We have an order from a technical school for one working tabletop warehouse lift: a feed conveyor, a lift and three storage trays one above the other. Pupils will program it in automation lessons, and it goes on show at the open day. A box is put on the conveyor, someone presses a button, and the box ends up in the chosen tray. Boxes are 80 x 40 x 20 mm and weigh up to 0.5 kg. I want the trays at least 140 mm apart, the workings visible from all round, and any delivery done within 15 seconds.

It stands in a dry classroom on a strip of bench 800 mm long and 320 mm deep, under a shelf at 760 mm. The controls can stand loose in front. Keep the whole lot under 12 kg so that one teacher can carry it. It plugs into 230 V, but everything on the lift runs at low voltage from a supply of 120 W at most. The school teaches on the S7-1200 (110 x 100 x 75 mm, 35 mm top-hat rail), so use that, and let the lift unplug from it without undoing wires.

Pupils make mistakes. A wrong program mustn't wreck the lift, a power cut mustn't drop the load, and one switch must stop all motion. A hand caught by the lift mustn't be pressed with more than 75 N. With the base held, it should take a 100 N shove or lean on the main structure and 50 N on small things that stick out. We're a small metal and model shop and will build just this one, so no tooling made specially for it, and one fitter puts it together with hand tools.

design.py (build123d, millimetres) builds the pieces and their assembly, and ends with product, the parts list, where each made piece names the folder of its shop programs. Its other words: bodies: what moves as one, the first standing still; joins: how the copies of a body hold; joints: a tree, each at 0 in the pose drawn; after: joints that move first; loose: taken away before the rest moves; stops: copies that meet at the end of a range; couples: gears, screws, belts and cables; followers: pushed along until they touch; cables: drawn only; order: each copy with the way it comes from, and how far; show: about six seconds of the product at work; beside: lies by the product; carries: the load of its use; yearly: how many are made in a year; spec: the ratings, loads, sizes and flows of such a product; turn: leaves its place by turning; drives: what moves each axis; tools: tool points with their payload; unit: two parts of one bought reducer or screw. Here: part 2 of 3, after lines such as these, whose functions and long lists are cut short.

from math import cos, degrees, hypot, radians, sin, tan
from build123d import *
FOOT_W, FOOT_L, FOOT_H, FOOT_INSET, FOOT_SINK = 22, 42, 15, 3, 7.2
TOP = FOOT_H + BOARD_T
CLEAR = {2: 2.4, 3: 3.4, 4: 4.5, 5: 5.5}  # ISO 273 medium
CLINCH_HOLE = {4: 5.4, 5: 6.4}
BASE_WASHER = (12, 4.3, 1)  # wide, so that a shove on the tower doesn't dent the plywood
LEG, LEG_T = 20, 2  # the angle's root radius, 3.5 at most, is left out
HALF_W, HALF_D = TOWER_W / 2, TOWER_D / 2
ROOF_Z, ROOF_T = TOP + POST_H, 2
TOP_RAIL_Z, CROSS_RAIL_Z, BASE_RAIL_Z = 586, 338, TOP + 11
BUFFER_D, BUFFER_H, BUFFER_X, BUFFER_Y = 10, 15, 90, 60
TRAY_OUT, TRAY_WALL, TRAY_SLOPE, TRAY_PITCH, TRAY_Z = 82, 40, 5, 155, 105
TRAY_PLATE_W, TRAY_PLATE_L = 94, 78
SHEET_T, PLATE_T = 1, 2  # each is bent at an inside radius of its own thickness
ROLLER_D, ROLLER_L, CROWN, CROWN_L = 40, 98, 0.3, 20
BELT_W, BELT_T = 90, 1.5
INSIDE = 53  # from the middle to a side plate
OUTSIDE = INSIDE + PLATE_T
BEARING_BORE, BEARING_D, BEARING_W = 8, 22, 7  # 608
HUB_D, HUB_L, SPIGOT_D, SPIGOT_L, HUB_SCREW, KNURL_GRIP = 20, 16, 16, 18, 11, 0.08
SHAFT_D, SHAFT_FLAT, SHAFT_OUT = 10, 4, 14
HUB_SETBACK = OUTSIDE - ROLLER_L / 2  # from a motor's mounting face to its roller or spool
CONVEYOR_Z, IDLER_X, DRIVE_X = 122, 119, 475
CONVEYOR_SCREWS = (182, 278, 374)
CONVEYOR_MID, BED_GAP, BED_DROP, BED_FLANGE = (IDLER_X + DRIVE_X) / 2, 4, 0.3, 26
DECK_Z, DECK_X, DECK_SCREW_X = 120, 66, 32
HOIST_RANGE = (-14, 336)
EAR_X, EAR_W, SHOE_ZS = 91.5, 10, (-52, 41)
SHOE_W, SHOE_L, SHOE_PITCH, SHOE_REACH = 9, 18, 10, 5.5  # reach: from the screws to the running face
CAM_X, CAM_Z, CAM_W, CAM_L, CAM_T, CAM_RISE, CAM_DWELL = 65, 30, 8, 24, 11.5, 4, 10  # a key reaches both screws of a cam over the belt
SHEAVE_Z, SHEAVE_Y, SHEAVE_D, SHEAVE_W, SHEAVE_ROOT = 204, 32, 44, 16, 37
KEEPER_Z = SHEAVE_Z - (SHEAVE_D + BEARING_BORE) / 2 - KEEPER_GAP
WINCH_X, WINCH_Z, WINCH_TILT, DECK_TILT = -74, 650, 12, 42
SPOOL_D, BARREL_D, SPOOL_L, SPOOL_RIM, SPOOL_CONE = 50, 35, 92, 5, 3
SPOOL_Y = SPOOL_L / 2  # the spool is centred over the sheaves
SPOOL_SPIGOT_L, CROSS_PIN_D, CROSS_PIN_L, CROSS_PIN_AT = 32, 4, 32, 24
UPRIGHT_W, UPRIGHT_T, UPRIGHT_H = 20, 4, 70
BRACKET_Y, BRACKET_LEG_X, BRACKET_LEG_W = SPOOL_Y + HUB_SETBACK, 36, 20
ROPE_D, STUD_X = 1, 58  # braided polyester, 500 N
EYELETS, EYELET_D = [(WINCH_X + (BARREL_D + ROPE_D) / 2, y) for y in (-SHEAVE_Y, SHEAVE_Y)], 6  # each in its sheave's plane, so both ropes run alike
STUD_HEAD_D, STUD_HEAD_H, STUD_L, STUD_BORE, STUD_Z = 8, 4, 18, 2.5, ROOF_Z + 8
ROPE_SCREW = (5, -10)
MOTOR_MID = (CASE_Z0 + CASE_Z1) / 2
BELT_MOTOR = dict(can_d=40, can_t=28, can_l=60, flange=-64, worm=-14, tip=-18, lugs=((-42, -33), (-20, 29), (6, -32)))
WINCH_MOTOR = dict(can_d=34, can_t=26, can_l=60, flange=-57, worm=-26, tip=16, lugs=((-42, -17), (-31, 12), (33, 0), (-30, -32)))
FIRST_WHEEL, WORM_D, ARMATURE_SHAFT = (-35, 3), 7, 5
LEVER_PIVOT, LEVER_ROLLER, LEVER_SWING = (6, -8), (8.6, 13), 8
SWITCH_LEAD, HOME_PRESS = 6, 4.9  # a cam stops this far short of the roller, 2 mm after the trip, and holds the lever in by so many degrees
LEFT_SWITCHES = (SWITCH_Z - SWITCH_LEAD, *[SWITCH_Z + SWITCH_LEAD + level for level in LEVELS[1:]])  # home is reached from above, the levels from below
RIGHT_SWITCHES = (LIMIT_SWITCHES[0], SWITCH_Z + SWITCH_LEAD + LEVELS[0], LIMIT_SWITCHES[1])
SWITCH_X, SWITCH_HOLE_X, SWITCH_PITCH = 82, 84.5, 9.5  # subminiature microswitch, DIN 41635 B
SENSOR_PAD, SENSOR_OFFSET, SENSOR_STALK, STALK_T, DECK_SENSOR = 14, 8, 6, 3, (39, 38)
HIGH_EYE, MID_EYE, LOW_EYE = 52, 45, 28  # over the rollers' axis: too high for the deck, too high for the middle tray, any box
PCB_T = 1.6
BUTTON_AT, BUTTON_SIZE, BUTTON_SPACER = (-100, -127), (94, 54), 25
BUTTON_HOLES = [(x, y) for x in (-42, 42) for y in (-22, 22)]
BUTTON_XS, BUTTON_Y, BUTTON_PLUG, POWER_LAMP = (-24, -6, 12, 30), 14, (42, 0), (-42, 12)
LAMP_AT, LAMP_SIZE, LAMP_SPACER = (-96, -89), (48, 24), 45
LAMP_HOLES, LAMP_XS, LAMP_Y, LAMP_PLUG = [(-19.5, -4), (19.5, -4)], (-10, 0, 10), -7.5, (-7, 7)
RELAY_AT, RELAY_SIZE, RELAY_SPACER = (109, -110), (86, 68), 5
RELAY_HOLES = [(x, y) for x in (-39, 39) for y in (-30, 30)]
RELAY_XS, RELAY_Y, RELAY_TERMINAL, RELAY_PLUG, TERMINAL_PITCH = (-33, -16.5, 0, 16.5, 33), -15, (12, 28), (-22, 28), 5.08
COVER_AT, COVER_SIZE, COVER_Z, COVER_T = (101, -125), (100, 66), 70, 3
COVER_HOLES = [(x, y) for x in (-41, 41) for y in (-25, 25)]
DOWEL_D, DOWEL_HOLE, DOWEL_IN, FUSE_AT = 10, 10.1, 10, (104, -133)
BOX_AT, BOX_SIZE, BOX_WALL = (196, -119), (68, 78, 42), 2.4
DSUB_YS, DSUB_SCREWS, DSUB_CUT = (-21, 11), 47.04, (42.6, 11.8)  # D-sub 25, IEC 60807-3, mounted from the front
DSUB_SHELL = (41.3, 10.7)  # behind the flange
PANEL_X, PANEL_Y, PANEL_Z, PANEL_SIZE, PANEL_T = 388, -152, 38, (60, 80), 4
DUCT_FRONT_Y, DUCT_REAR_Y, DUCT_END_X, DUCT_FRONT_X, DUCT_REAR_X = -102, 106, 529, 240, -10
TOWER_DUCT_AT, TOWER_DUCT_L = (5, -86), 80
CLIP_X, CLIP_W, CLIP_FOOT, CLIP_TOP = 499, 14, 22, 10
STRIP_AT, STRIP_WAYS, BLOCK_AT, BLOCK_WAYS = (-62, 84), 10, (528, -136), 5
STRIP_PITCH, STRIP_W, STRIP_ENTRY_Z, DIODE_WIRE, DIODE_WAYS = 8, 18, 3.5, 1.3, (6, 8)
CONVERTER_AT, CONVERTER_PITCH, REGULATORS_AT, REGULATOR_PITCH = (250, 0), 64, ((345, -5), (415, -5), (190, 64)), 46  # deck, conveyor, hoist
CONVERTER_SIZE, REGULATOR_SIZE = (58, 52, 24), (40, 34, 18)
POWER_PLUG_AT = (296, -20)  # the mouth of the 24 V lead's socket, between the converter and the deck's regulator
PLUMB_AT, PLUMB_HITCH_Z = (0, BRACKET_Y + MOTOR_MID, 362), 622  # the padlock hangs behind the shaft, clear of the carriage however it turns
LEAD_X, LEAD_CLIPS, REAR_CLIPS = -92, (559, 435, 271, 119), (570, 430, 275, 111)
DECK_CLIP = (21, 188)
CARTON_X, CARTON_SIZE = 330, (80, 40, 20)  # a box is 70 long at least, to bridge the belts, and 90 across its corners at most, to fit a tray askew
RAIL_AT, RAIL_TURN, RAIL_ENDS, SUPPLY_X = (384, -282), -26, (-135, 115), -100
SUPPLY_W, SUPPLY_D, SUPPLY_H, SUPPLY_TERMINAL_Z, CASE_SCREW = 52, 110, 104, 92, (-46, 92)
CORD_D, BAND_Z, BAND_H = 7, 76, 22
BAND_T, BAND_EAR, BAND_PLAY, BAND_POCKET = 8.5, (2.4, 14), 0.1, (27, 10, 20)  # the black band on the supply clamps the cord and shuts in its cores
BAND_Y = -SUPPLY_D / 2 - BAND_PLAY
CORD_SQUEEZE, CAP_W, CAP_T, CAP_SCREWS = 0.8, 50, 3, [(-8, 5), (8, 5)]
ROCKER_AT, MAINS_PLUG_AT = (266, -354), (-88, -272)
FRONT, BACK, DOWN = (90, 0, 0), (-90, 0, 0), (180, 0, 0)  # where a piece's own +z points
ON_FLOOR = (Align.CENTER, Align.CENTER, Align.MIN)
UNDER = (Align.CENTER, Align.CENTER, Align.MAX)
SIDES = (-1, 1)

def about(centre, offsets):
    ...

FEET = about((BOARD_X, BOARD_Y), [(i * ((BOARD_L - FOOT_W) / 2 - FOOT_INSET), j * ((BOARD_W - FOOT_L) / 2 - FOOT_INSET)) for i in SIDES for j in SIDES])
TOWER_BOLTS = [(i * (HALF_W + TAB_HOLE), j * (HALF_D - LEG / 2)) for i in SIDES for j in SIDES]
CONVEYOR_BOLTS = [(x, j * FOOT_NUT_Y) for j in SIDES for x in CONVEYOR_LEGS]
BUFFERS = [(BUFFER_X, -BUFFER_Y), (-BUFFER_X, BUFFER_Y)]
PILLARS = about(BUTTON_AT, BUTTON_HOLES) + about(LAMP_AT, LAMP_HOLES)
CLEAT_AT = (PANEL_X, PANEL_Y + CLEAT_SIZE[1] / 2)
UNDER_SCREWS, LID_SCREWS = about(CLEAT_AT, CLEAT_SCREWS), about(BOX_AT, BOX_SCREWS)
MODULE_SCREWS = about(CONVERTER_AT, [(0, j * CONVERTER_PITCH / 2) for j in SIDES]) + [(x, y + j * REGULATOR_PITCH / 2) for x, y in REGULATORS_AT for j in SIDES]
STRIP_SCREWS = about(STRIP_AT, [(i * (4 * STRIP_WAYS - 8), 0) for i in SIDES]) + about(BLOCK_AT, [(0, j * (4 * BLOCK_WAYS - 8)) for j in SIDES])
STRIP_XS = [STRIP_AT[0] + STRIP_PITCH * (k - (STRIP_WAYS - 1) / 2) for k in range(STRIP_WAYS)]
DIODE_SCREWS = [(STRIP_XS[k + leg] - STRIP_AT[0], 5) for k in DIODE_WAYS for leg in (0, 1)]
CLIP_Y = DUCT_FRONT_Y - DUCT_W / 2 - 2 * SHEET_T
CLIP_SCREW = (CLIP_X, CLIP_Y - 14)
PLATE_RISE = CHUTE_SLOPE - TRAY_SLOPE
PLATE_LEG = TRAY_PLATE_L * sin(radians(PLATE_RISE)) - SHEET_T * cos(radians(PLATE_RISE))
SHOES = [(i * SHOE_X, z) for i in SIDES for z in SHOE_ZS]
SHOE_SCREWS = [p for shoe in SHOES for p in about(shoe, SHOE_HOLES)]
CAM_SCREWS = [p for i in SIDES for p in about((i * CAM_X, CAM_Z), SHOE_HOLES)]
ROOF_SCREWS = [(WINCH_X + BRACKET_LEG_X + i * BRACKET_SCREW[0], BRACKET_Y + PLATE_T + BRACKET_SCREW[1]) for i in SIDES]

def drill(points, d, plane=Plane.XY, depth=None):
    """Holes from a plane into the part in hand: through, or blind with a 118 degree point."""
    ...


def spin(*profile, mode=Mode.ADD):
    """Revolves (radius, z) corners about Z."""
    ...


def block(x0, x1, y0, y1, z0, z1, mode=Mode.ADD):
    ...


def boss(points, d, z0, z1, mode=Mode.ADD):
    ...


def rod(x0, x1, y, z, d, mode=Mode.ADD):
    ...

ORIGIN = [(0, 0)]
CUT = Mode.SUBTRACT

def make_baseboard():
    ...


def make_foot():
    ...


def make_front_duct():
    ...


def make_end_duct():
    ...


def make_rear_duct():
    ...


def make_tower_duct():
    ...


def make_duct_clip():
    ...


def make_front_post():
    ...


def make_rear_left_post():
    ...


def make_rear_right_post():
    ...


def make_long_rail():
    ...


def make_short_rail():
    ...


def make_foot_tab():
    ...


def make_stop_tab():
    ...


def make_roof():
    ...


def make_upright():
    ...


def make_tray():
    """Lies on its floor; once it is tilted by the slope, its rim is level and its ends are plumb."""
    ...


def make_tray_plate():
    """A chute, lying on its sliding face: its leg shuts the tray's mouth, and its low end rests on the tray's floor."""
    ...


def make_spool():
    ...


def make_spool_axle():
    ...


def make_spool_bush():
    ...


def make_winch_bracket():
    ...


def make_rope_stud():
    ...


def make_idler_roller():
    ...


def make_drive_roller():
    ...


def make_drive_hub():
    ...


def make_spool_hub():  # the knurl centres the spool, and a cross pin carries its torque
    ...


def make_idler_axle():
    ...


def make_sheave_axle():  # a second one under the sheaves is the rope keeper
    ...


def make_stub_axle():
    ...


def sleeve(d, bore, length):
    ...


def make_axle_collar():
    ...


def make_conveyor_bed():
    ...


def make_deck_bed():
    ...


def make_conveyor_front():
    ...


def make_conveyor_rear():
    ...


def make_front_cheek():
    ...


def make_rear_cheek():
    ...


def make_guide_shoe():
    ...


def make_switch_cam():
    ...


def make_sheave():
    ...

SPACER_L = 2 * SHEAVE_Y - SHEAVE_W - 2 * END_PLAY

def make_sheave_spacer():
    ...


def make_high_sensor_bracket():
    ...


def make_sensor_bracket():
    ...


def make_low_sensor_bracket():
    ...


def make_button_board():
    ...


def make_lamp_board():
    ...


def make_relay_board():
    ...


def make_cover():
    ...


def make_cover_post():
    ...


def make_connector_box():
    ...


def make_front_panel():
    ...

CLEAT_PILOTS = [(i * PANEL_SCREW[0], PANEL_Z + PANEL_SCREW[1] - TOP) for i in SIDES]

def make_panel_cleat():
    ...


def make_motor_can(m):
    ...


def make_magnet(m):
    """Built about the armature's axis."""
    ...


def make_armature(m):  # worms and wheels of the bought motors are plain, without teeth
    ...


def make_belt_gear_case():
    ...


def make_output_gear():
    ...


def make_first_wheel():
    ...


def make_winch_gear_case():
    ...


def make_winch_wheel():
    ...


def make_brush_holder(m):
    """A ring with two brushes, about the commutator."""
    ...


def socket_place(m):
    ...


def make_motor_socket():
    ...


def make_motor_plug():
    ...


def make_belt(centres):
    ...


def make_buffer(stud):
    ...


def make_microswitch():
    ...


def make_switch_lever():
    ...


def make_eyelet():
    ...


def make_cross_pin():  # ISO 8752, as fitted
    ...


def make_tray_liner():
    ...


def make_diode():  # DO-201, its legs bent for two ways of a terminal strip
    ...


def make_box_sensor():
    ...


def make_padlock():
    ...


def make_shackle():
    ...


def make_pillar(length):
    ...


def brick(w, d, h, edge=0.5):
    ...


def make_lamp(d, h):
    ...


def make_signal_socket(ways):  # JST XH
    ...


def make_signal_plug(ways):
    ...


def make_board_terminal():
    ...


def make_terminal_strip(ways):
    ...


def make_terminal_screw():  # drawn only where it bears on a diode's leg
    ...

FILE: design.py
def make_module(w, d, h, pitch):
    """A potted power module with cooling fins and two ears."""
    with BuildPart() as p:
        Box(w, d, h, align=ON_FLOOR)
        with Locations((0, 0, h)), GridLocations(6, 1, int(w / 6) - 1, 1):
            Box(3, d, 4, align=UNDER, mode=CUT)
        with BuildSketch():
            SlotCenterToCenter(pitch, 12, rotation=90)
        extrude(amount=2)
        drill([(0, j * pitch / 2) for j in SIDES], CLEAR[3])
    return p.part


def make_fuse_holder():
    with BuildPart() as p:
        Box(20, 14, 11, align=ON_FLOOR)
        block(-11, 11, -8, 8, 11, 15)
        chamfer(p.edges().group_by(Axis.Z)[-1], 1)
    return p.part


def make_power_socket():
    """y = 0 lies at the mouth, and the plug comes from the front."""
    with BuildPart() as p:
        block(-7, 7, 0, 16, 0, 16)
        block(-5, 5, 0, 10, 3, 13, CUT)
        block(-1, 1, 0, 10, 12, 14.5, CUT)  # keyway
    return p.part


def make_power_plug():
    with BuildPart() as p:
        block(-7, 7, -14, 0, 1, 15)
        chamfer(p.edges().group_by(Axis.Y)[0], 1)
        block(-5.02, 5.02, -1, 9.5, 3, 13)
        block(-0.9, 0.9, -1, 9.5, 12, 14.3)  # key
    return p.part


def make_lead_clip():
    with BuildPart() as p:
        Box(14, 9, 1.5, align=ON_FLOOR)
        Box(11, 4, 7, align=ON_FLOOR)
        with BuildSketch(Plane.XZ):
            with Locations((0, 4)):
                SlotOverall(8.4, 3.6)
        extrude(amount=2, both=True, mode=CUT)
    return p.part


def make_dsub_socket():
    with BuildPart() as p:
        with BuildSketch():
            RectangleRounded(53, 12.5, 1)
        extrude(amount=1)
        with BuildSketch() as back:
            Trapezoid(DSUB_SHELL[0] + 1, DSUB_SHELL[1], 80)
            fillet(back.vertices(), 2.6)
        extrude(amount=-4)
        block(-17.5, 17.5, -2.5, 2.5, -7, -4)  # solder cups
        with BuildSketch(Plane.XY.offset(1)) as shell:
            Trapezoid(38.4, 7.9, 80)
            fillet(shell.vertices(), 2)
        extrude(amount=6)
        drill([(i * DSUB_SCREWS / 2, 0) for i in SIDES], 3.2)
    return p.part


def make_dsub_plug():
    """Hood and shell; z = 0 lies on the jack posts."""
    with BuildPart() as p:
        with BuildSketch(Plane.XZ):
            half = [(27, 0), (27, 9), (20, 9), (20, 22), (12, 36)]
            Polygon(*half, *[(-x, z) for x, z in half[::-1]], align=None)
        extrude(amount=8, both=True)
        chamfer(p.faces().sort_by(Axis.Y)[0].edges() + p.faces().sort_by(Axis.Y)[-1].edges(), 1)
        block(-19.3, 19.3, -4, 4, 0, 1.2, CUT)
        boss(ORIGIN, 8, 34, 36, CUT)
        with BuildSketch(Plane.XZ) as seam:
            Polygon(*half[2:], *[(-x, z) for x, z in half[:1:-1]], align=None)
            Polygon(*[(x - 0.5, z - 0.5) for x, z in half[2:]], *[(0.5 - x, z - 0.5) for x, z in half[:1:-1]], align=None, mode=CUT)
        extrude(seam.sketch, 0.25, both=True, mode=CUT)
        drill([(i * DSUB_SCREWS / 2, 0) for i in SIDES], 3.2)
    return p.part


def make_jack_post():
    with BuildPart() as p:
        with BuildSketch():
            RegularPolygon(2.5, 6, major_radius=False, rotation=30)
        extrude(amount=5)
        boss(ORIGIN, 3, -8, 0)
        boss(ORIGIN, 3, 1, 5, CUT)
    return p.part


def make_mounting_rail():  # EN 60715, 35 x 7.5
    half = [(13.5, 0), (13.5, 6.5), (17.5, 6.5), (17.5, 7.5), (12.5, 7.5), (12.5, 1)]
    with BuildPart() as p:
        with BuildSketch(Plane.YZ.offset(RAIL_ENDS[0])):
            Polygon(*half, *[(-y, z) for y, z in half[::-1]], align=None)
        extrude(amount=RAIL_ENDS[1] - RAIL_ENDS[0])
    return p.part


def rail_clip():
    block(-60, 60, -17.5, 17.5, 6.5, 7.5, CUT)
    block(-60, 60, -16.8, 16.8, 0, 7.5, CUT)


def make_controller():
    half = [(50, 2.5), (50, 52), (48, 72), (45, 76), (20, 77.5)]
    with BuildPart() as p:
        with BuildSketch(Plane.YZ):
            Polygon(*half, *[(-y, z) for y, z in half[::-1]], align=None)
        extrude(amount=55, both=True)
        rail_clip()
        block(0, 52, -51, -34, 42, 71, CUT)  # output terminals
        block(-52, 52, 34, 51, 42, 71, CUT)  # input terminals
        block(-51, -32, -51, -40, 60, 71, CUT)  # network socket
        block(-27, -4, -51, -44, 63, 71, CUT)
        for j in SIDES:
            with Locations(Plane.XZ.offset(j * 50)), Locations((0, 22)), GridLocations(8, 11, 13, 2):
                Box(4, 6, 6, mode=CUT)
            block(-55, 55, j * 19, j * 20, 76.5, 78, CUT)  # door seams
            block(j * 54.4, j * 56, -51, 51, 38, 38.8, CUT)  # case seam
        with Locations(Plane.XZ.offset(50)), Locations((-28, 44)), GridLocations(8, 1, 6, 1):
            Box(4, 6, 6, mode=CUT)
        for x in (-31, 7):  # signal board lid
            block(x, x + 0.8, -19, 19, 76.5, 78, CUT)
        block(54, 56, -14, 14, 44, 56, CUT)  # bus lid
        for x, y, count in ((-44, 13, 3), (31, 13, 14), (25, -13, 10)):  # windows of the status, input and output lamps
            with Locations((x, y, 77.5)), GridLocations(3, 1, count, 1):
                Box(1.5, 2.5, 1, mode=CUT)
    return p.part


def make_supply():
    w, d = SUPPLY_W / 2, SUPPLY_D / 2
    with BuildPart() as p:
        block(-w, w, -d, d, 2.5, SUPPLY_H)
        chamfer(p.edges().filter_by(Axis.X).group_by(Axis.Z)[-1], 4)
        rail_clip()
        for j in SIDES:
            with Locations(Plane.XZ.offset(j * d)), Locations((0, 43)), GridLocations(21, 7, 2, 9):
                Box(18, 4, 12, mode=CUT)
            block(-13, 13, j * (d - 8), j * d, SUPPLY_TERMINAL_Z, SUPPLY_H, CUT)
            rod(j * (w - 6), j * w, *CASE_SCREW, 3, CUT)
            for i in SIDES:
                block(i * (w - 1.5), i * (w - 1), j * (d - 0.5), j * d, 2.5, SUPPLY_H, CUT)  # seams of the side covers
        rod(w, w + 1, 40, CASE_SCREW[1], 5)  # screw heads
        rod(-w - 2, -w, CASE_SCREW[0], 10, 5)
        boss([(-13, 25)], 3, SUPPLY_H - 0.5, SUPPLY_H, CUT)  # lamp window
        boss([(-13, 12)], 4, SUPPLY_H - 3, SUPPLY_H, CUT)  # voltage trimmer
    return p.part


def make_supply_latch():
    with BuildPart() as p:
        block(-9, 9, -5, 0, 2.5, 5.5)
        block(-4, 4, -3.5, -2, 2.5, 5.5, CUT)
    return p.part


def make_cord_clamp():
    """z = 0 lies on the supply's end face, and y runs up it; the ears go under the case's two screws."""
    inner, (ear_t, ear_l), (pocket_w, pocket_low, pocket_high) = SUPPLY_W / 2 + BAND_PLAY, BAND_EAR, BAND_POCKET
    with BuildPart() as p:
        block(-inner - ear_t, inner + ear_t, 0, BAND_H, -ear_l, BAND_T)
        chamfer(p.edges().filter_by(Axis.Y).group_by(Axis.Z)[-1], inner + ear_t - CAP_W / 2)
        block(-inner, inner, 0, BAND_H, -ear_l, 0, CUT)
        block(-pocket_w / 2, pocket_w / 2, pocket_low, pocket_high, 0, BAND_T, CUT)  # room for the cores
        block(-pocket_w / 2, pocket_w / 2, pocket_high, BAND_H, 0, 2.3, CUT)  # round the terminal
        with BuildSketch(Plane.XZ):
            with Locations((0, BAND_T)):
                SlotOverall(2 * (CORD_D - CORD_SQUEEZE), CORD_D, rotation=90)
        extrude(amount=-pocket_low, mode=CUT)
        drill(CAP_SCREWS, 2.4)
        drill([(CASE_SCREW[1] - BAND_Z, BAND_Y - CASE_SCREW[0])], CLEAR[3], Plane.YZ)
    return p.part


def make_cord_clamp_cap():
    with BuildPart() as p:
        block(-CAP_W / 2, CAP_W / 2, 0, BAND_H, 0, CAP_T)
        chamfer(p.edges().filter_by(Axis.Y).group_by(Axis.Z)[-1], CAP_T - 1)
        drill(CAP_SCREWS, CLEAR[3])
    return p.part


def make_plug_terminal(ways):
    with BuildPart() as p:
        Box(TERMINAL_PITCH * ways, 10, 11, align=ON_FLOOR)
        boss([((k - (ways - 1) / 2) * TERMINAL_PITCH, 0) for k in range(ways)], 3.5, 8, 11, CUT)
    return p.part


def make_stop_switch():
    with BuildPart() as p:
        block(0, 26, -11, 11, 0, 24)
        block(-2, 0, -13, 13, 0, 28)
    return p.part


def make_stop_rocker():
    with BuildPart() as p:
        with BuildSketch(Plane.XZ):
            Polygon((-2, 3), (-2, 25), (-4, 25), (-4, 14), (-8, 3), align=None)
        extrude(amount=10, both=True)
    return p.part


def make_mains_plug():  # CEE 7/7, angled
    with BuildPart() as p:
        Cylinder(19, 18, align=ON_FLOOR)
        fillet(p.edges().sort_by(Axis.Z)[0], 4)
        with BuildSketch(Plane.XY.offset(18)):
            Circle(18)
            Rectangle(32, 38, mode=Mode.INTERSECT)
        extrude(amount=17)
        for x, w in ((12, 17), (50, 10)):
            with BuildSketch(Plane.YZ.offset(x)):
                with Locations((0, w / 2 + 0.5)):
                    RectangleRounded(w, w, 4)
        loft()
        boss([(10, 0)], 5.5, 20, 35, CUT)  # for a socket's earth pin
    return p.part


def make_earth_contact():
    with BuildPart() as p:
        block(-16.6, 16.6, -2.2, 2.2, 20, 35.6)
        boss([(10, 0)], 9, 35, 35.6)
        block(-16, 16, -3, 3, 20, 35, CUT)
        drill([(10, 0)], 5.5)
    return p.part


def make_carton():
    return brick(*CARTON_SIZE, 1)


# ======================================================================== fasteners
BUTTON_HEAD = {3: (5.7, 1.65, 2), 4: (7.6, 2.2, 2.5), 5: (9.5, 2.75, 3)}


def shank(d, length):
    spin((0, 0), (d / 2, 0), (d / 2, 0.12 * d - length), (0.38 * d, -length), (0, -length))


def hex_socket(across, z, depth):
    with BuildSketch(Plane.XY.offset(z)) as s:
        RegularPolygon(across / 2, 6, major_radius=False)
    extrude(s.sketch, -depth, mode=CUT)


def cross_recess(d, z):
    for w, l in ((0.2 * d, d), (d, 0.2 * d)):
        block(-w / 2, w / 2, -l / 2, l / 2, z - 0.45 * d, z, CUT)


def domed_head(d, h, rim, flat):
    with BuildSketch(Plane.XZ) as half:
        with BuildLine():
            Polyline((flat / 2, h), (0, h), (0, 0), (d / 2, 0), (d / 2, rim))
            RadiusArc((d / 2, rim), (flat / 2, h), -0.55 * d)
        make_face()
    revolve(half.sketch, Axis.Z)


def make_button_screw(d, length):
    head, h, key = BUTTON_HEAD[d]
    with BuildPart() as p:
        domed_head(head, h, 0.15 * h, 0.42 * head)
        shank(d, length)
        hex_socket(key, h, 0.6 * h)
    return p.part


def make_switch_screw():
    with BuildPart() as p:
        domed_head(4, 1.6, 0.7, 2.4)
        shank(2, 12)
        cross_recess(2, 1.6)
    return p.part


def make_tapping_screw(length):
    with BuildPart() as p:
        domed_head(5.5, 2.4, 1.4, 3.6)
        spin((0, 0), (1.45, 0), (1.45, 2.3 - length), (0.3, -length), (0, -length))
        cross_recess(2.9, 2.4)
    return p.part


def make_wood_screw(length):
    with BuildPart() as p:
        spin((0, 0), (3.5, 0), (1.75, -1.75), (1.75, 4.2 - length), (0.15, -length), (0, -length))
        cross_recess(3.5, 0)
    return p.part


def make_set_screw():
    with BuildPart() as p:
        shank(4, 6)
        hex_socket(2, 0, 2)
    return p.part


def make_nut(d, across, h):
    with BuildPart() as p:
        with BuildSketch():
            RegularPolygon(across / 2, 6, major_radius=False)
        extrude(amount=h)
        r = across / 2
        spin((d / 2, 0), (r, 0), (1.2 * r, 0.15 * r), (1.2 * r, h - 0.15 * r), (r, h), (d / 2, h), mode=Mode.INTERSECT)
    return p.part


def make_clinch_nut(d):
    with BuildPart() as p:
        boss(ORIGIN, {4: 7.9, 5: 8.7}[d], 0, 2)
        boss(ORIGIN, CLINCH_HOLE[d], -0.9, 0)
        drill(ORIGIN, d)
    return p.part


# ======================================================================== places
def at(x, y, z, turn=(0, 0, 0)):
    return Location((x, y, z), turn)


def outward(j):
    return BACK if j > 0 else FRONT


IDLERS = [(IDLER_X, CONVEYOR_Z), (-DECK_X, DECK_Z)]  # copy 1 is the conveyor's, copy 2 the deck's
DRIVES = [(DRIVE_X, CONVEYOR_Z), (DECK_X, DECK_Z)]
AXLES = IDLERS + [(0, SHEAVE_Z)]
BELT_MOTORS = [at(DRIVE_X, -OUTSIDE, CONVEYOR_Z, FRONT), at(DECK_X, -OUTSIDE, DECK_Z, FRONT) * Rot(0, 0, -DECK_TILT)]
WINCH = at(WINCH_X, BRACKET_Y, WINCH_Z, BACK) * Rot(0, 0, 180 - WINCH_TILT)
MOTORS = [(BELT_MOTORS[0], BELT_MOTOR), (BELT_MOTORS[1], BELT_MOTOR), (WINCH, WINCH_MOTOR)]
HUBS = [place * Pos(0, 0, -HUB_SETBACK) for place, _ in MOTORS]
SOCKETS = [place * Pos(*socket_place(m)) for place, m in MOTORS]
BEARINGS = [at(x, y, z, BACK) for (xi, zi), (xd, zd) in zip(IDLERS, DRIVES)
            for x, y, z in ((xi, -ROLLER_L / 2, zi), (xi, ROLLER_L / 2 - BEARING_W, zi), (xd, ROLLER_L / 2 - BEARING_W, zd))]
AXLE_ENDS = [at(x, j * OUTSIDE, z, outward(j)) for x, z in AXLES for j in SIDES] + [at(x, OUTSIDE, z, BACK) for x, z in DRIVES]
AXLE_ENDS += [at(0, j * OUTSIDE, KEEPER_Z, outward(j)) for j in SIDES]
BED_POINTS = [(x, j, CONVEYOR_Z) for j in SIDES for x in CONVEYOR_SCREWS] + [(i * DECK_SCREW_X, j, DECK_Z) for j in SIDES for i in SIDES]
TRAYS = [at(-HALF_W, 0, TRAY_Z + k * TRAY_PITCH, (0, -TRAY_SLOPE, 0)) for k in range(3)]
CHUTES = [place * at(-2 * SHEET_T, 0, SHEET_T + PLATE_LEG, (0, -PLATE_RISE, 0)) * at(0, 0, 2 * SHEET_T, DOWN) for place in TRAYS]
SWITCH_POINTS = [(-1, z) for z in LEFT_SWITCHES] + [(1, z) for z in RIGHT_SWITCHES]
SWITCHES = [at(i * SWITCH_X, HALF_D - LEG_T - 3.25, z, (0, 0, 90 + 90 * i)) for i, z in SWITCH_POINTS]
LEVER_ANGLES = [HOME_PRESS] + [0] * (len(SWITCHES) - 1)
LEVER_PINS = [place * Pos(LEVER_PIVOT[0], 0, LEVER_PIVOT[1]) for place in SWITCHES]
SENSOR_BRACKETS = [at(CONVEYOR_SCREWS[0], -OUTSIDE - STALK_T, CONVEYOR_Z, (90, 180, 0)), *[at(x, -OUTSIDE, CONVEYOR_Z, FRONT) for x in CONVEYOR_SCREWS[1:]],
                   at(DECK_SENSOR[0], OUTSIDE, DECK_Z + DECK_SENSOR[1], (-90, 0, 90))]
STALK_SEATS = [at(x, -OUTSIDE, CONVEYOR_Z, FRONT) for x in CONVEYOR_SCREWS] + SENSOR_BRACKETS[3:]
SENSOR_POINTS = [((b * Pos(SENSOR_OFFSET, eye)).position, j) for b, eye, j in zip(SENSOR_BRACKETS, (HIGH_EYE, MID_EYE, LOW_EYE, MID_EYE), (-1, -1, -1, 1))]
SENSORS = [at(p.X, j * (OUTSIDE + STALK_T), p.Z, outward(j)) for p, j in SENSOR_POINTS]
BUTTON_TOP = at(*BUTTON_AT, TOP + BUTTON_SPACER + PCB_T)
LAMP_TOP = at(*LAMP_AT, TOP + LAMP_SPACER + PCB_T)
RELAY_TOP = at(*RELAY_AT, TOP + RELAY_SPACER + PCB_T)
SIGNAL_PLUGS = [BUTTON_TOP * at(*BUTTON_PLUG, 0, (0, 0, 90)), RELAY_TOP * Pos(*RELAY_PLUG)]
DSUBS = [at(BOX_AT[0], BOX_AT[1] + y, TOP + BOX_SIZE[2]) for y in DSUB_YS]
JACKS = [place * Pos(i * DSUB_SCREWS / 2, 0) for place in DSUBS for i in SIDES]
RAIL = at(*RAIL_AT, 0, (0, 0, RAIL_TURN))
SUPPLY = RAIL * Pos(SUPPLY_X, 0)
BAND = SUPPLY * at(0, BAND_Y, BAND_Z, FRONT)
ROCKER = at(*ROCKER_AT, 0, (0, 0, 40))
MAINS_PLUG = at(*MAINS_PLUG_AT, 0, (0, 0, 25))
STOP_TAB_Z = DECK_Z + SHOE_ZS[1] + SHOE_L / 2 + HOIST_RANGE[1] + BUFFER_H

if __name__ == "__main__":
    foot, foot_screw, front_post, long_rail, short_rail = make_foot(), make_wood_screw(25), make_front_post(), make_long_rail(), make_short_rail()
    foot_tab, stop_tab, tray, tray_plate = make_foot_tab(), make_stop_tab(), make_tray(), make_tray_plate()
    idler_roller, drive_roller, hub, idler_axle, stub, collar = make_idler_roller(), make_drive_roller(), make_drive_hub(), make_idler_axle(), make_stub_axle(), make_axle_collar()
    shoe, cam, sheave, stud, sensor_bracket, cover_post = make_guide_shoe(), make_switch_cam(), make_sheave(), make_rope_stud(), make_sensor_bracket(), make_cover_post()
    inner_ring, outer_ring, motor_bush = sleeve(12.5, BEARING_BORE, BEARING_W), sleeve(BEARING_D, 13.1, BEARING_W), sleeve(8, ARMATURE_SHAFT, 6)
    gear_case, can, magnet, armature = make_belt_gear_case(), make_motor_can(BELT_MOTOR), make_magnet(BELT_MOTOR), make_armature(BELT_MOTOR)
    first_wheel, output_gear, brushes, winch_magnet = make_first_wheel(), make_output_gear(), make_brush_holder(BELT_MOTOR), make_magnet(WINCH_MOTOR)
    motor_socket, motor_plug, switch, lever, sensor = make_motor_socket(), make_motor_plug(), make_microswitch(), make_switch_lever(), make_box_sensor()
    lower_buffer, upper_buffer, ferrule, lead_clip = make_buffer(False), make_buffer(True), sleeve(4, ROPE_D, 5), make_lead_clip()
    short_pillar, long_pillar, spacer = make_pillar(BUTTON_SPACER), make_pillar(LAMP_SPACER), sleeve(6, 3.2, RELAY_SPACER)
    button, cap, relay, level_lamp, plug_pin = brick(12, 12, 4), brick(9, 9, 4, 1), brick(15.5, 19, 15.5), make_lamp(3, 5.2), make_lamp(4.8, 19)
    signal_socket, signal_plug, supply_terminal = make_signal_socket(6), make_signal_plug(6), make_plug_terminal(5)
    liner, diode, lid_screw, sheave_axle = make_tray_liner(), make_diode(), make_wood_screw(55), make_sheave_axle()
    dsub_socket, dsub_plug, jack_post = make_dsub_socket(), make_dsub_plug(), make_jack_post()
    screw = {size: make_button_screw(*size) for size in ((3, 6), (3, 12), (4, 8), (4, 10), (4, 20), (5, 12), (5, 35))}
    tapping = {length: make_tapping_screw(length) for length in (9.5, 13, 19, 25)}
    washer = {3: sleeve(7, 3.2, 0.5), 4: sleeve(9, 4.3, 0.8), 5: sleeve(10, 5.3, 1)}
    nut = {2: make_nut(2, 4, 1.6), 3: make_nut(3, 5.5, 2.4), 4: make_nut(4, 7, 3.2), 5: make_nut(5, 8, 2.5)}
    clinch, set_screw, switch_screw = {d: make_clinch_nut(d) for d in (4, 5)}, make_set_screw(), make_switch_screw()

    def magnets(place, m):
        return [place * at(0, m["worm"], MOTOR_MID, (a, 0, 0)) for a in (0, 180)]

    def bushes(place, m):
        return [place * at(x, m["worm"], MOTOR_MID, (0, 90, 0)) for x in (m["flange"] - m["can_l"] - 9, m["tip"] - 5.8)]

    assembly = Compound(children=[
        at(0, 0, TOP) * make_baseboard(),  # Baseboard-1
        *[at(x, y, 0) * foot for x, y in FEET],  # Foot
        *[at(x, y, TOP - 0.1) * foot_screw for x, y in FEET],  # Foot screw
        *[at(x, y, FOOT_H, DOWN) * sleeve(*BASE_WASHER) for x, y in TOWER_BOLTS + CONVEYOR_BOLTS + BUFFERS],  # Base washer
        *[at(x, y, FOOT_H - BASE_WASHER[2], DOWN) * screw[4, 20] for x, y in TOWER_BOLTS + CONVEYOR_BOLTS + BUFFERS],  # Base screw
        *[at(x, y, TOP) * lower_buffer for x, y in BUFFERS],  # Lower buffer
        at(DUCT_FRONT_X, DUCT_FRONT_Y, TOP) * make_front_duct(),  # Front duct-1
        at(DUCT_END_X, DUCT_FRONT_Y, TOP, (0, 0, 90)) * make_end_duct(),  # End duct-1
        at(DUCT_END_X, DUCT_REAR_Y, TOP, (0, 0, 180)) * make_rear_duct(),  # Rear duct-1
        at(TOWER_DUCT_AT[0] - TOWER_DUCT_L / 2, TOWER_DUCT_AT[1], TOP) * make_tower_duct(),  # Tower duct-1
        at(CLIP_X, CLIP_Y, TOP) * make_duct_clip(),  # Duct clip-1

        *[at(i * HALF_W, -HALF_D, TOP, (0, 0, 45 + 45 * i)) * front_post for i in SIDES],  # Front post
        at(-HALF_W, HALF_D, TOP, (0, 0, -90)) * make_rear_left_post(),  # Rear left post-1
        at(HALF_W, HALF_D, TOP, (0, 0, 180)) * make_rear_right_post(),  # Rear right post-1
        *[at(0, j * (HALF_D - LEG_T / 2), z) * long_rail for j, z in ((-1, TOP_RAIL_Z), (1, TOP_RAIL_Z), (1, CROSS_RAIL_Z), (1, BASE_RAIL_Z))],  # Long rail
        *[at(i * (HALF_W - LEG_T / 2), 0, z, (0, 0, 90)) * short_rail for i, z in ((-1, TOP_RAIL_Z), (-1, CROSS_RAIL_Z), (-1, BASE_RAIL_Z), (1, TOP_RAIL_Z), (1, CROSS_RAIL_Z))],  # Short rail
        *[at(i * HALF_W, j * (HALF_D - LEG / 2), TOP, (0, 0, 90 - 90 * i)) * foot_tab for i in SIDES for j in SIDES],  # Foot tab
        *[at(x, y, STOP_TAB_Z, (0, 0, 0 if x > 0 else 180)) * stop_tab for x, y in BUFFERS],  # Stop tab
        *[at(x, y, STOP_TAB_Z, DOWN) * upper_buffer for x, y in BUFFERS],  # Upper buffer
        at(0, 0, ROOF_Z) * make_roof(),  # Roof-1
        at(WINCH_X, UPRIGHT_T - HALF_D, WINCH_Z, FRONT) * make_upright(),  # Upright-1
        *[place * tray for place in TRAYS],  # Tray
        *[place * tray_plate for place in CHUTES],  # Tray plate
        *[place * Pos(-TRAY_PLATE_L / 2, 0) * liner for place in CHUTES],  # Tray liner
        *[place * switch for place in SWITCHES],  # Limit switch
        *[pin * Rot(0, -angle, 0) * Pos(-LEVER_PIVOT[0], 0, -LEVER_PIVOT[1]) * lever for pin, angle in zip(LEVER_PINS, LEVER_ANGLES)],  # Switch lever
        *[at(i * SWITCH_HOLE_X, HALF_D, z + j * SWITCH_PITCH / 2, BACK) * switch_screw for i, z in SWITCH_POINTS for j in SIDES],  # Switch screw
        *[at(i * SWITCH_HOLE_X, HALF_D - LEG_T - 6.5, z + j * SWITCH_PITCH / 2, FRONT) * nut[2] for i, z in SWITCH_POINTS for j in SIDES],  # Switch nut
        *[at(LEAD_X, -HALF_D, z, FRONT) * lead_clip for z in LEAD_CLIPS],  # Lead clip
        at(DECK_CLIP[0], -OUTSIDE, DECK_CLIP[1], FRONT) * lead_clip,  # Lead clip-5
        *[at(LEAD_X, HALF_D, z, BACK) * lead_clip for z in REAR_CLIPS],  # Rear lead clip
        *[at(x, y, ROOF_Z + ROOF_T) * make_eyelet() for x, y in EYELETS],  # Rope eyelet
        at(*PLUMB_AT) * make_padlock(),  # Blue weight-1
        at(*PLUMB_AT) * make_shackle(),  # Weight shackle-1

        at(WINCH_X, SPOOL_Y, WINCH_Z, FRONT) * make_spool(),  # Spool-1
        HUBS[2] * make_spool_hub(),  # Spool hub-1
        HUBS[2] * at(0, 0, -CROSS_PIN_AT, FRONT) * make_cross_pin(),  # Cross pin-1
        at(WINCH_X, SPOOL_Y - SPOOL_L, WINCH_Z, FRONT) * make_spool_axle(),  # Spool axle-1
        at(WINCH_X + ROPE_SCREW[0], SPOOL_Y - SPOOL_L, WINCH_Z + ROPE_SCREW[1], FRONT) * tapping[19],  # Rope screw-1
        at(WINCH_X, UPRIGHT_T - HALF_D, WINCH_Z, FRONT) * make_spool_bush(),  # Spool bush-1
        at(WINCH_X, BRACKET_Y, WINCH_Z, FRONT) * make_winch_bracket(),  # Winch bracket-1
        *[at(x, y, ROOF_Z + ROOF_T + PLATE_T) * clinch[4] for x, y in ROOF_SCREWS],  # Bracket nut
        *[at(x, y, ROOF_Z, DOWN) * washer[4] for x, y in ROOF_SCREWS],  # Bracket washer
        *[at(x, y, ROOF_Z - 0.8, DOWN) * screw[4, 8] for x, y in ROOF_SCREWS],  # Bracket screw, thread lock
        *[WINCH * at(x, y, -PLATE_T, DOWN) * screw[5, 12] for x, y in WINCH_MOTOR["lugs"]],  # Winch screw

        *[at(STUD_X, j * SHEAVE_Y, STUD_Z) * stud for j in SIDES],  # Rope stud
        *[at(STUD_X, j * SHEAVE_Y, z) * nut[5] for z in (ROOF_Z + ROOF_T, ROOF_Z - 2.5) for j in SIDES],  # Stud nut
        *[at(STUD_X, j * SHEAVE_Y, STUD_Z + STUD_HEAD_H) * ferrule for j in SIDES],  # Rope ferrule
        WINCH * make_winch_gear_case(),  # Winch gear case-1
        WINCH * make_motor_can(WINCH_MOTOR),  # Winch motor can-1
        *[place * winch_magnet for place in magnets(WINCH, WINCH_MOTOR)],  # Winch magnet
        *[place * motor_bush for place in bushes(WINCH, WINCH_MOTOR)],  # Winch motor bush
        WINCH * make_brush_holder(WINCH_MOTOR),  # Winch brush holder-1
        WINCH * make_armature(WINCH_MOTOR),  # Winch armature-1
        WINCH * make_winch_wheel(),  # Winch worm wheel-1
        SOCKETS[2] * motor_socket,  # Winch motor socket-1

        *[place * gear_case for place in BELT_MOTORS],  # Gear case
        *[place * can for place in BELT_MOTORS],  # Motor can
        *[spot * magnet for place in BELT_MOTORS for spot in magnets(place, BELT_MOTOR)],  # Magnet
        *[spot * motor_bush for place in BELT_MOTORS for spot in bushes(place, BELT_MOTOR)],  # Motor bush
        *[place * brushes for place in BELT_MOTORS],  # Brush holder
        *[place * armature for place in BELT_MOTORS],  # Armature
        *[place * first_wheel for place in BELT_MOTORS],  # Worm wheel
        *[place * output_gear for place in BELT_MOTORS],  # Output gear
        *[place * motor_socket for place in SOCKETS[:2]],  # Motor socket
        *[place * motor_plug for place in SOCKETS],  # Motor plug
        *[place * Pos(x, y, MOTOR_MID) * screw[5, 35] for place in BELT_MOTORS for x, y in BELT_MOTOR["lugs"]],  # Motor screw
        *[place * at(x, y, -PLATE_T, DOWN) * clinch[5] for place in BELT_MOTORS for x, y in BELT_MOTOR["lugs"]],  # Motor nut
        *[place * hub for place in HUBS[:2]],  # Drive hub
        *[place * at(0, SHAFT_FLAT + 6, HUB_SCREW, BACK) * set_screw for place in HUBS],  # Set screw, thread lock
        *[at(x, ROLLER_L / 2, z, FRONT) * drive_roller for x, z in DRIVES],  # Drive roller
        *[at(x, ROLLER_L / 2, z, FRONT) * idler_roller for x, z in IDLERS],  # Idler roller
        *[place * inner_ring for place in BEARINGS],  # Bearing inner ring
        *[place * outer_ring for place in BEARINGS],  # Bearing outer ring
        *[at(x, 0, z, FRONT) * idler_axle for x, z in IDLERS],  # Idler axle
        at(0, 0, SHEAVE_Z, FRONT) * sheave_axle,  # Sheave axle-1
        at(0, 0, KEEPER_Z, FRONT) * sheave_axle,  # Rope keeper-1
        *[at(x, INSIDE, z, FRONT) * stub for x, z in DRIVES],  # Stub axle
        *[at(x, j * INSIDE, z, outward(-j)) * collar for x, z in IDLERS for j in SIDES],  # Axle collar
        *[place * washer[5] for place in AXLE_ENDS],  # Axle washer
        *[place * Pos(0, 0, 1) * screw[5, 12] for place in AXLE_ENDS],  # Axle screw, thread lock
        *[at(x, j * (INSIDE - SHEET_T), z, outward(-j)) * clinch[4] for x, j, z in BED_POINTS],  # Bed nut
        *[at(x, j * OUTSIDE, z, outward(j)) * screw[4, 8] for x, j, z in BED_POINTS[len(CONVEYOR_SCREWS):]],  # Bed screw, thread lock
        SENSOR_BRACKETS[0] * make_high_sensor_bracket(),  # High sensor bracket-1
        *[place * sensor_bracket for place in SENSOR_BRACKETS[1::2]],  # Sensor bracket
        SENSOR_BRACKETS[2] * make_low_sensor_bracket(),  # Low sensor bracket-1
        *[place * sensor for place in SENSORS],  # Box sensor
        *[place * at(0, 0, -STALK_T, DOWN) * nut[5] for place in SENSORS],  # Sensor nut

        at(0, -INSIDE, CONVEYOR_Z, FRONT) * make_conveyor_front(),  # Conveyor front-1
        at(0, OUTSIDE, CONVEYOR_Z, FRONT) * make_conveyor_rear(),  # Conveyor rear-1
        at(CONVEYOR_MID, 0, CONVEYOR_Z + ROLLER_D / 2 - BED_DROP, DOWN) * make_conveyor_bed(),  # Conveyor bed-1
        at(CONVEYOR_MID, 0, CONVEYOR_Z, FRONT) * make_belt(DRIVE_X - IDLER_X),  # Conveyor belt-1
        *[at(x, y, TOP + PLATE_T) * clinch[4] for x, y in CONVEYOR_BOLTS],  # Foot nut

        at(0, -INSIDE, DECK_Z, FRONT) * make_front_cheek(),  # Front cheek-1
        at(0, OUTSIDE, DECK_Z, FRONT) * make_rear_cheek(),  # Rear cheek-1
        at(0, 0, DECK_Z + ROLLER_D / 2 - BED_DROP, DOWN) * make_deck_bed(),  # Deck bed-1
        at(0, 0, DECK_Z, FRONT) * make_belt(2 * DECK_X),  # Deck belt-1
        *[at(x, j * OUTSIDE, DECK_Z + z, outward(j)) * Rot(0, 0, 0 if x > 0 else 180) * shoe for j in SIDES for x, z in SHOES],  # Guide shoe
        *[at(i * CAM_X, OUTSIDE, DECK_Z + CAM_Z, (-90, 0, 90 - 90 * i)) * cam for i in SIDES],  # Switch cam
        *[at(x, j * INSIDE, DECK_Z + z, outward(-j)) * screw[3, 12] for j in SIDES for x, z in SHOE_SCREWS],  # Shoe screw
        *[at(x, INSIDE, DECK_Z + z, FRONT) * screw[3, 12] for x, z in CAM_SCREWS],  # Cam screw
        *[at(0, j * SHEAVE_Y, SHEAVE_Z, outward(j)) * sheave for j in SIDES],  # Sheave
        at(0, SPACER_L / 2, SHEAVE_Z, FRONT) * make_sheave_spacer(),  # Sheave spacer-1
        *[place * Pos(0, 0, STALK_T) * screw[4, 10] for place in STALK_SEATS],  # Stalk screw, thread lock
        SENSOR_BRACKETS[3] * at(0, 0, -PLATE_T, DOWN) * nut[4],  # Stalk nut-1

        *[at(x, y, TOP) * short_pillar for x, y in PILLARS[:4]],  # Short pillar
        *[at(x, y, TOP) * long_pillar for x, y in PILLARS[4:]],  # Long pillar
        *[top * Pos(x, y) * screw[3, 6] for top, holes in ((BUTTON_TOP, BUTTON_HOLES), (LAMP_TOP, LAMP_HOLES)) for x, y in holes],  # Board screw
        BUTTON_TOP * Pos(0, 0, -PCB_T) * make_button_board(),  # Button board-1
        *[BUTTON_TOP * Pos(x, BUTTON_Y) * button for x in BUTTON_XS],  # Button
        *[BUTTON_TOP * Pos(x, BUTTON_Y, 4) * cap for x in BUTTON_XS[::2]],  # White cap
        *[BUTTON_TOP * Pos(x, BUTTON_Y, 4) * cap for x in BUTTON_XS[1::2]],  # Blue cap
        BUTTON_TOP * Pos(*POWER_LAMP) * make_lamp(5, 8.6),  # Power lamp-1
        LAMP_TOP * Pos(0, 0, -PCB_T) * make_lamp_board(),  # Lamp board-1
        *[LAMP_TOP * Pos(x, LAMP_Y) * level_lamp for x in LAMP_XS],  # Level lamp
        LAMP_TOP * Pos(*LAMP_PLUG) * make_signal_socket(4),  # Lamp socket-1
        LAMP_TOP * Pos(*LAMP_PLUG) * make_signal_plug(4),  # Lamp plug-1
        *[place * signal_socket for place in SIGNAL_PLUGS],  # Signal socket
        *[place * signal_plug for place in SIGNAL_PLUGS],  # Signal plug
        RELAY_TOP * Pos(0, 0, -PCB_T) * make_relay_board(),  # Relay board-1
        *[RELAY_TOP * Pos(x, RELAY_Y) * relay for x in RELAY_XS],  # Relay
        RELAY_TOP * Pos(*RELAY_TERMINAL) * make_board_terminal(),  # Board terminal-1
        *[at(x, y, TOP) * spacer for x, y in about(RELAY_AT, RELAY_HOLES)],  # Board spacer
        *[RELAY_TOP * Pos(x, y) * tapping[19] for x, y in RELAY_HOLES],  # Spacer screw
        *[at(x, y, COVER_Z) * cover_post for x, y in about(COVER_AT, COVER_HOLES)],  # Cover post
        at(*COVER_AT, COVER_Z) * make_cover(),  # Cover-1
        *[at(x, y, COVER_Z + COVER_T) * washer[3] for x, y in about(COVER_AT, COVER_HOLES)],  # Cover washer
        *[at(x, y, COVER_Z + COVER_T + 0.5) * tapping[19] for x, y in about(COVER_AT, COVER_HOLES)],  # Cover screw
        at(*FUSE_AT, COVER_Z + COVER_T) * make_fuse_holder(),  # Fuse holder-1
        at(*BOX_AT, TOP) * make_connector_box(),  # Connector box-1
        *[at(x, y, TOP + BOX_SIZE[2] - 0.1) * lid_screw for x, y in LID_SCREWS],  # Lid screw
        *[place * dsub_socket for place in DSUBS],  # D-sub socket
        *[place * Pos(0, 0, 6) * dsub_plug for place in DSUBS],  # D-sub plug
        *[place * Pos(0, 0, 1) * jack_post for place in JACKS],  # Jack post
        *[place * at(0, 0, -BOX_WALL, (180, 0, 30)) * nut[3] for place in JACKS],  # Jack nut
        *[place * Pos(0, 0, 15) * screw[3, 12] for place in JACKS],  # Hood screw
        at(*CLEAT_AT, TOP) * make_panel_cleat(),  # Panel cleat-1
        at(PANEL_X, PANEL_Y, PANEL_Z, FRONT) * make_front_panel(),  # Front panel-1
        *[at(PANEL_X + x, PANEL_Y - PANEL_T, TOP + z, FRONT) * tapping[19] for x, z in CLEAT_PILOTS],  # Panel screw
        *[at(x, y, FOOT_H, DOWN) * tapping[25] for x, y in UNDER_SCREWS],  # Underside screw
        at(*CONVERTER_AT, TOP) * make_module(*CONVERTER_SIZE, CONVERTER_PITCH),  # Converter-1
        *[at(x, y, TOP) * make_module(*REGULATOR_SIZE, REGULATOR_PITCH) for x, y in REGULATORS_AT],  # Regulator
        *[at(x, y, TOP + 2) * tapping[13] for x, y in MODULE_SCREWS],  # Module screw
        at(*POWER_PLUG_AT, TOP) * make_power_socket(),  # Power socket-1
        at(*POWER_PLUG_AT, TOP) * make_power_plug(),  # Power plug-1
        at(*CLIP_SCREW, TOP + SHEET_T) * tapping[13],  # Clip screw-1
        at(*STRIP_AT, TOP) * make_terminal_strip(STRIP_WAYS),  # Switch terminal strip-1
        *[at(STRIP_XS[k], STRIP_AT[1] + STRIP_W / 2, TOP + STRIP_ENTRY_Z) * diode for k in DIODE_WAYS],  # Bypass diode
        *[at(x, y, TOP + STRIP_ENTRY_Z + DIODE_WIRE / 2) * make_terminal_screw() for x, y in about(STRIP_AT, DIODE_SCREWS)],  # Terminal screw
        at(*BLOCK_AT, TOP, (0, 0, 90)) * make_terminal_strip(BLOCK_WAYS),  # Motor terminal strip-1
        *[at(x, y, TOP + 7) * tapping[19] for x, y in STRIP_SCREWS],  # Strip screw

        RAIL * make_mounting_rail(),  # Mounting rail-1
        RAIL * make_controller(),  # Controller-1
        RAIL * Pos(26, -39, 42) * make_plug_terminal(10),  # Output terminal-1
        RAIL * Pos(0, 39, 42) * make_plug_terminal(20),  # Input terminal-1
        SUPPLY * make_supply(),  # Supply-1
        *[SUPPLY * Pos(0, j * (SUPPLY_D / 2 - 3), SUPPLY_TERMINAL_Z) * supply_terminal for j in SIDES],  # Supply terminal
        SUPPLY * Pos(0, -SUPPLY_D / 2) * make_supply_latch(),  # Supply latch-1
        BAND * make_cord_clamp(),  # Cord clamp-1
        BAND * Pos(0, 0, BAND_T) * make_cord_clamp_cap(),  # Cord clamp cap-1
        *[BAND * Pos(x, y, BAND_T + CAP_T) * tapping[9.5] for x, y in CAP_SCREWS],  # Cord clamp screw
        *[SUPPLY * at(i * (SUPPLY_W / 2 + BAND_PLAY + BAND_EAR[0]), *CASE_SCREW, (0, 90 * i, 0)) * screw[3, 6] for i in SIDES],  # Case screw
        ROCKER * make_stop_switch(),  # Stop switch-1
        ROCKER * make_stop_rocker(),  # Stop rocker-1
        MAINS_PLUG * make_mains_plug(),  # Mains plug-1
        *[MAINS_PLUG * Pos(0, j * 9.5, 35) * plug_pin for j in SIDES],  # Mains pin
        MAINS_PLUG * make_earth_contact(),  # Earth contact-1
        at(CARTON_X, 0, CONVEYOR_Z + ROLLER_D / 2 + BELT_T) * make_carton(),  # Carton-1
    ])


# ======================================================================== product
def n(piece, *numbers):
    """Copies by number; one number alone gives the first so many."""
    return [f"{piece}-{k}" for k in (range(1, numbers[0] + 1) if len(numbers) == 1 else numbers)]


def thread(d, start, end, male=False):
    return {"male": male, "d": d, "pitch": {2: 0.4, 3: 0.5, 4: 0.7, 5: 0.8}[d], "from": list(start), "to": list(end)}


def unit(name, finish, material, grams, **more):
    return {"bought": name, "finish": finish, "material": material, "grams": grams, **more}


STEEL, SHEET, PLATE, BAR, ACETAL, BLACK = "mild steel S235", "steel DC01", "structural steel S355", "free-cutting steel 11SMnPb30", "acetal (POM)", "black paint"
MADE = {
    ("plywood", "#b9803f varnish"): ["Baseboard"],
    ("plywood", "plywood"): ["Front panel"],
    ("beech", "beech"): ["Foot", "Spool", "Cover post", "Panel cleat"],
    (STEEL, BLACK): ["Front post", "Rear left post", "Rear right post", "Long rail", "Short rail", "Foot tab", "Upright"],
    (SHEET, BLACK): ["Tray", "Tray plate"],
    (PLATE, BLACK): ["Roof", "Stop tab", "Winch bracket", "Conveyor front", "Conveyor rear", "Front cheek", "Rear cheek"],
    (SHEET, "blackened steel"): ["Conveyor bed", "Deck bed"],
    (SHEET, "zinc steel"): ["Duct clip"],
    (PLATE, "zinc steel"): ["High sensor bracket", "Sensor bracket", "Low sensor bracket"],
    (BAR, "blackened steel"): ["Drive hub", "Spool hub", "Spool axle", "Idler axle", "Sheave axle", "Rope keeper", "Stub axle", "Axle collar"],
    ("aluminium 6061-T6", "aluminium"): ["Sheave spacer"],
    ("phosphor bronze", "bronze"): ["Spool bush"],
    ("brass C360", "brass"): ["Rope stud"],
    (ACETAL, "#e4e2d6 plastic"): ["Drive roller", "Idler roller", "Sheave"],
    (ACETAL, "black plastic"): ["Guide shoe", "Switch cam"],
    ("PVC", "black plastic"): ["Front duct", "End duct", "Rear duct", "Tower duct"],
    ("PETG", "black plastic"): ["Connector box"],
    ("ABS V0", "black plastic"): ["Cord clamp", "Cord clamp cap"],
    ("acrylic", "clear"): ["Cover"],
    ("FR4", "#6b4a2b plastic"): ["Button board"],
    ("FR4", "white plastic"): ["Lamp board"],
    ("FR4", "#c98f35 plastic"): ["Relay board"],
}
MADE_AS = {"Rope keeper": "Sheave axle"}
AXLE_SCREW, BED_SCREW, STALK_SCREW, SET_SCREW, ROOF_SCREW = [f"{name} screw, thread lock" for name in ("Axle", "Bed", "Stalk", "Set", "Bracket")]
STANDARD = {
    "ISO7380 M3x6": ["Board screw", "Case screw"], "ISO7380 M3x12": ["Shoe screw", "Cam screw", "Hood screw"],
    "ISO7380 M4x8": [ROOF_SCREW, BED_SCREW], "ISO7380 M4x10": [STALK_SCREW], "ISO7380 M4x20": ["Base screw"],
    "ISO7380 M5x12": ["Winch screw", AXLE_SCREW], "ISO7380 M5x35": ["Motor screw"],
    "ISO7045 M2x12": ["Switch screw"], "ISO4026 M4x6": [SET_SCREW], "WOOD 3.5x25": ["Foot screw"], "WOOD 3.5x55": ["Lid screw"],
    "TAPPING 2.9x9.5": ["Cord clamp screw"], "TAPPING 2.9x13": ["Module screw", "Clip screw"],
    "TAPPING 2.9x19": ["Rope screw", "Cover screw", "Panel screw", "Spacer screw", "Strip screw"], "TAPPING 2.9x25": ["Underside screw"],
    "ISO7089 M3": ["Cover washer"], "ISO7089 M4": ["Bracket washer"], "ISO7089 M5": ["Axle washer"],
    "ISO4032 M2": ["Switch nut"], "ISO4032 M3": ["Jack nut"], "ISO4032 M4": ["Stalk nut"], "ISO4035 M5": ["Stud nut", "Sensor nut"],
    "CLINCH M4": ["Bracket nut", "Bed nut", "Foot nut"], "CLINCH M5": ["Motor nut"],
    "BEARING 608": ["Bearing inner ring", "Bearing outer ring"],  # without balls and shields
}
FINISHES = {**dict.fromkeys(("Winch screw", AXLE_SCREW, "Motor screw", "Board screw", "Case screw", "Hood screw"), {"finish": "zinc steel"}), "Cord clamp screw": {"finish": "blackened steel"}}
BELT_DRIVE = "DC gear motor 12 V 7 A, self-locking worm and spur gearbox 68:1, 3 N m at 55 rpm, with suppression capacitor and thermal breaker"
WINCH_DRIVE = "window-lift DC gear motor 12 V 7 A, self-locking worm gearbox 68:1, 2.9 N m at 55 rpm, with suppression capacitor and thermal breaker"
MICROSWITCH = "prewired subminiature microswitch 30 V 3 A with sprung roller lever"
TACT, PLC = "tactile push button 12 x 12 with cap, 24 V 50 mA", "PLC Siemens S7-1200 CPU 1214C DC/DC/relay, 24 V 12 W"
PSU, STOP = "DIN-rail power supply 230 V to 24 V 5 A 120 W, fused, earthed case", "enclosed rocker switch 2-pole 250 V 16 A"
MAINS, WEIGHT = "angled mains plug CEE 7/7 250 V 16 A, moulded on its cord", "padlock 25 mm with blue jacket"
STRIP = "terminal strip 10-way, 6 A"
TAPPING_STUD = {"male": True, "d": 2.9, "pitch": -1.3, "from": [0, 0, 0], "to": [0, 0, -12]}
BOUGHT = {
    "Gear case": unit(BELT_DRIVE, "black plastic", "PA6-GF30", 85),
    "Motor can": unit(BELT_DRIVE, "#8d9296 paint", "steel", 105),
    "Magnet": unit(BELT_DRIVE, "dark grey plastic", "ferrite", 18),
    "Motor bush": unit(BELT_DRIVE, "bronze", "sintered bronze", 1.3),
    "Brush holder": unit(BELT_DRIVE, "#6b4a2b plastic", "bakelite", 3),
    "Armature": unit(BELT_DRIVE, "copper", "steel", 140),
    "Worm wheel": unit(BELT_DRIVE, "white plastic", ACETAL, 11),
    "Output gear": unit(BELT_DRIVE, "steel", "steel", 55),
    "Motor socket": unit(BELT_DRIVE, "#dcdcb8 plastic", "PA6", 5),
    "Winch gear case": unit(WINCH_DRIVE, "black plastic", "PA6-GF30", 75, threads=[thread(5, (x, y, 0), (x, y, 14)) for x, y in WINCH_MOTOR["lugs"]]),
    "Winch motor can": unit(WINCH_DRIVE, "#7d8286 paint", "steel", 95),
    "Winch magnet": unit(WINCH_DRIVE, "dark grey plastic", "ferrite", 11),
    "Winch motor bush": unit(WINCH_DRIVE, "bronze", "sintered bronze", 1.3),
    "Winch brush holder": unit(WINCH_DRIVE, "#6b4a2b plastic", "bakelite", 3),
    "Winch armature": unit(WINCH_DRIVE, "copper", "steel", 130),
    "Winch worm wheel": unit(WINCH_DRIVE, "steel", "steel", 60),
    "Winch motor socket": unit(WINCH_DRIVE, "#dcdcb8 plastic", "PA6", 5),
    "Motor plug": unit("keyed 2-way plug with 6.3 mm receptacles, 15 A", "#27468f plastic", "PA6", 4),
    "Conveyor belt": unit("endless flat belt 90 x 1.5 x 836, coated fabric", "black rubber", "rubber", 130),  # both belts are stretched 0.2% with the idler in mid-slot
    "Deck belt": unit("endless flat belt 90 x 1.5 x 389, coated fabric", "black rubber", "rubber", 60),
    "Base washer": unit("large washer ISO 7093 M4, 12 x 1", "zinc steel", "steel", 0.8),
    "Lower buffer": unit("rubber buffer 10 x 15 with M4 insert", "black rubber", "rubber", 3, threads=[thread(4, (0, 0, 0), (0, 0, 5))]),
    "Upper buffer": unit("rubber buffer 10 x 15 with M4 stud", "black rubber", "rubber", 3, threads=[thread(4, (0, 0, 0), (0, 0, -10), True)]),
    "Rope ferrule": unit("crimp stop for 1 mm line", "copper", "copper", 0.5),  # backed by a knot, which is left out
    "Cross pin": unit("slotted spring pin ISO 8752 4 x 32", "blackened steel", "spring steel", 2),
    "Tray liner": unit("self-adhesive PTFE slide tape 90 x 0.3, cut 76 long", "dark grey plastic", "PTFE", 4),
    "Bypass diode": unit("rectifier diode 1N5401, 100 V 3 A", "black plastic", "copper", 1.1),
    "Rope eyelet": unit("flanged ceramic thread eyelet 6 x 3", "black plastic", "ceramic", 0.4),
    "Limit switch": unit(MICROSWITCH, "black plastic", "PBT-GF30", 2.5),
    "Switch lever": unit(MICROSWITCH, "stainless steel", "stainless steel 304", 0.6),
    "Box sensor": unit("diffuse optical sensor M5, 24 V PNP, with 2 m of flexible 3-core lead", "dark grey plastic", "brass", 3, threads=[thread(5, (0, 0, 0), (0, 0, -7), True)]),
    "Lead clip": unit("self-adhesive cable clip", "white plastic", "PA6", 0.4),
    "Rear lead clip": unit("self-adhesive cable clip, black", "black plastic", "PA6", 0.4),
    "Blue weight": unit(WEIGHT, "#1560a8 plastic", "brass", 45),
    "Weight shackle": unit(WEIGHT, "chrome", "steel", 5),
    "Short pillar": unit("hexagon spacer M3 x 25 with self-tapping stud ST2.9", "nickel", "brass", 4.5, threads=[TAPPING_STUD, thread(3, (0, 0, BUTTON_SPACER), (0, 0, BUTTON_SPACER - 8))]),
    "Long pillar": unit("hexagon spacer M3 x 45 with self-tapping stud ST2.9", "nickel", "brass", 9, threads=[TAPPING_STUD, thread(3, (0, 0, LAMP_SPACER), (0, 0, LAMP_SPACER - 8))]),
    "Board spacer": unit("nylon spacer 6 x 3.2 x 5", "white plastic", "PA6", 0.1),
    "Button": unit(TACT, "black plastic", "PA6", 1),
    "White cap": unit(TACT, "#dedcd0 plastic", "ABS", 0.3),
    "Blue cap": unit(TACT, "#2c7fb8 plastic", "ABS", 0.3),
    "Power lamp": unit("green light-emitting diode 5 mm, 2 V 20 mA", "#1fb583 plastic", "PC", 0.3),
    "Level lamp": unit("blue light-emitting diode 3 mm, 3 V 20 mA", "#6f8fd0 plastic", "PC", 0.1),
    "Signal socket": unit("JST XH header 6-way", "white plastic", "PA6", 0.7),
    "Signal plug": unit("JST XH plug 6-way", "white plastic", "PA6", 0.6),
    "Lamp socket": unit("JST XH header 4-way", "white plastic", "PA6", 0.5),
    "Lamp plug": unit("JST XH plug 4-way", "white plastic", "PA6", 0.4),
    "Relay": unit("changeover relay Finder 36.11, coil 12 V, 10 A", "black plastic", "PBT-GF30", 10),
    "Board terminal": unit("screw terminal block MKDS 1.5, 8-way 5.08, 17 A", "dark grey plastic", "PA6", 11),
    "Fuse holder": unit("self-adhesive holder with mini blade fuse 5 A", "white plastic", "PA6", 6),
    "Power socket": unit("keyed 2-way socket 24 V 5 A, which takes no motor plug", "black plastic", "ABS", 3),
    "Power plug": unit("keyed 2-way plug 24 V 5 A with shrouded receptacles", "black plastic", "ABS", 4),
    "D-sub socket": unit("D-sub 25 socket, solder cups", "zinc steel", "steel", 10),
    "D-sub plug": unit("D-sub 25 plug with hood", "#a9aaa8 plastic", "ABS", 24),
    "Jack post": unit("D-sub jack post M3", "nickel", "brass", 1, threads=[thread(3, (0, 0, 0), (0, 0, -8), True), thread(3, (0, 0, 5), (0, 0, 1))]),
    "Converter": unit("potted DC converter 24 V to 12 V 10 A, current limit set to 7.5 A", "black paint", "aluminium", 110),
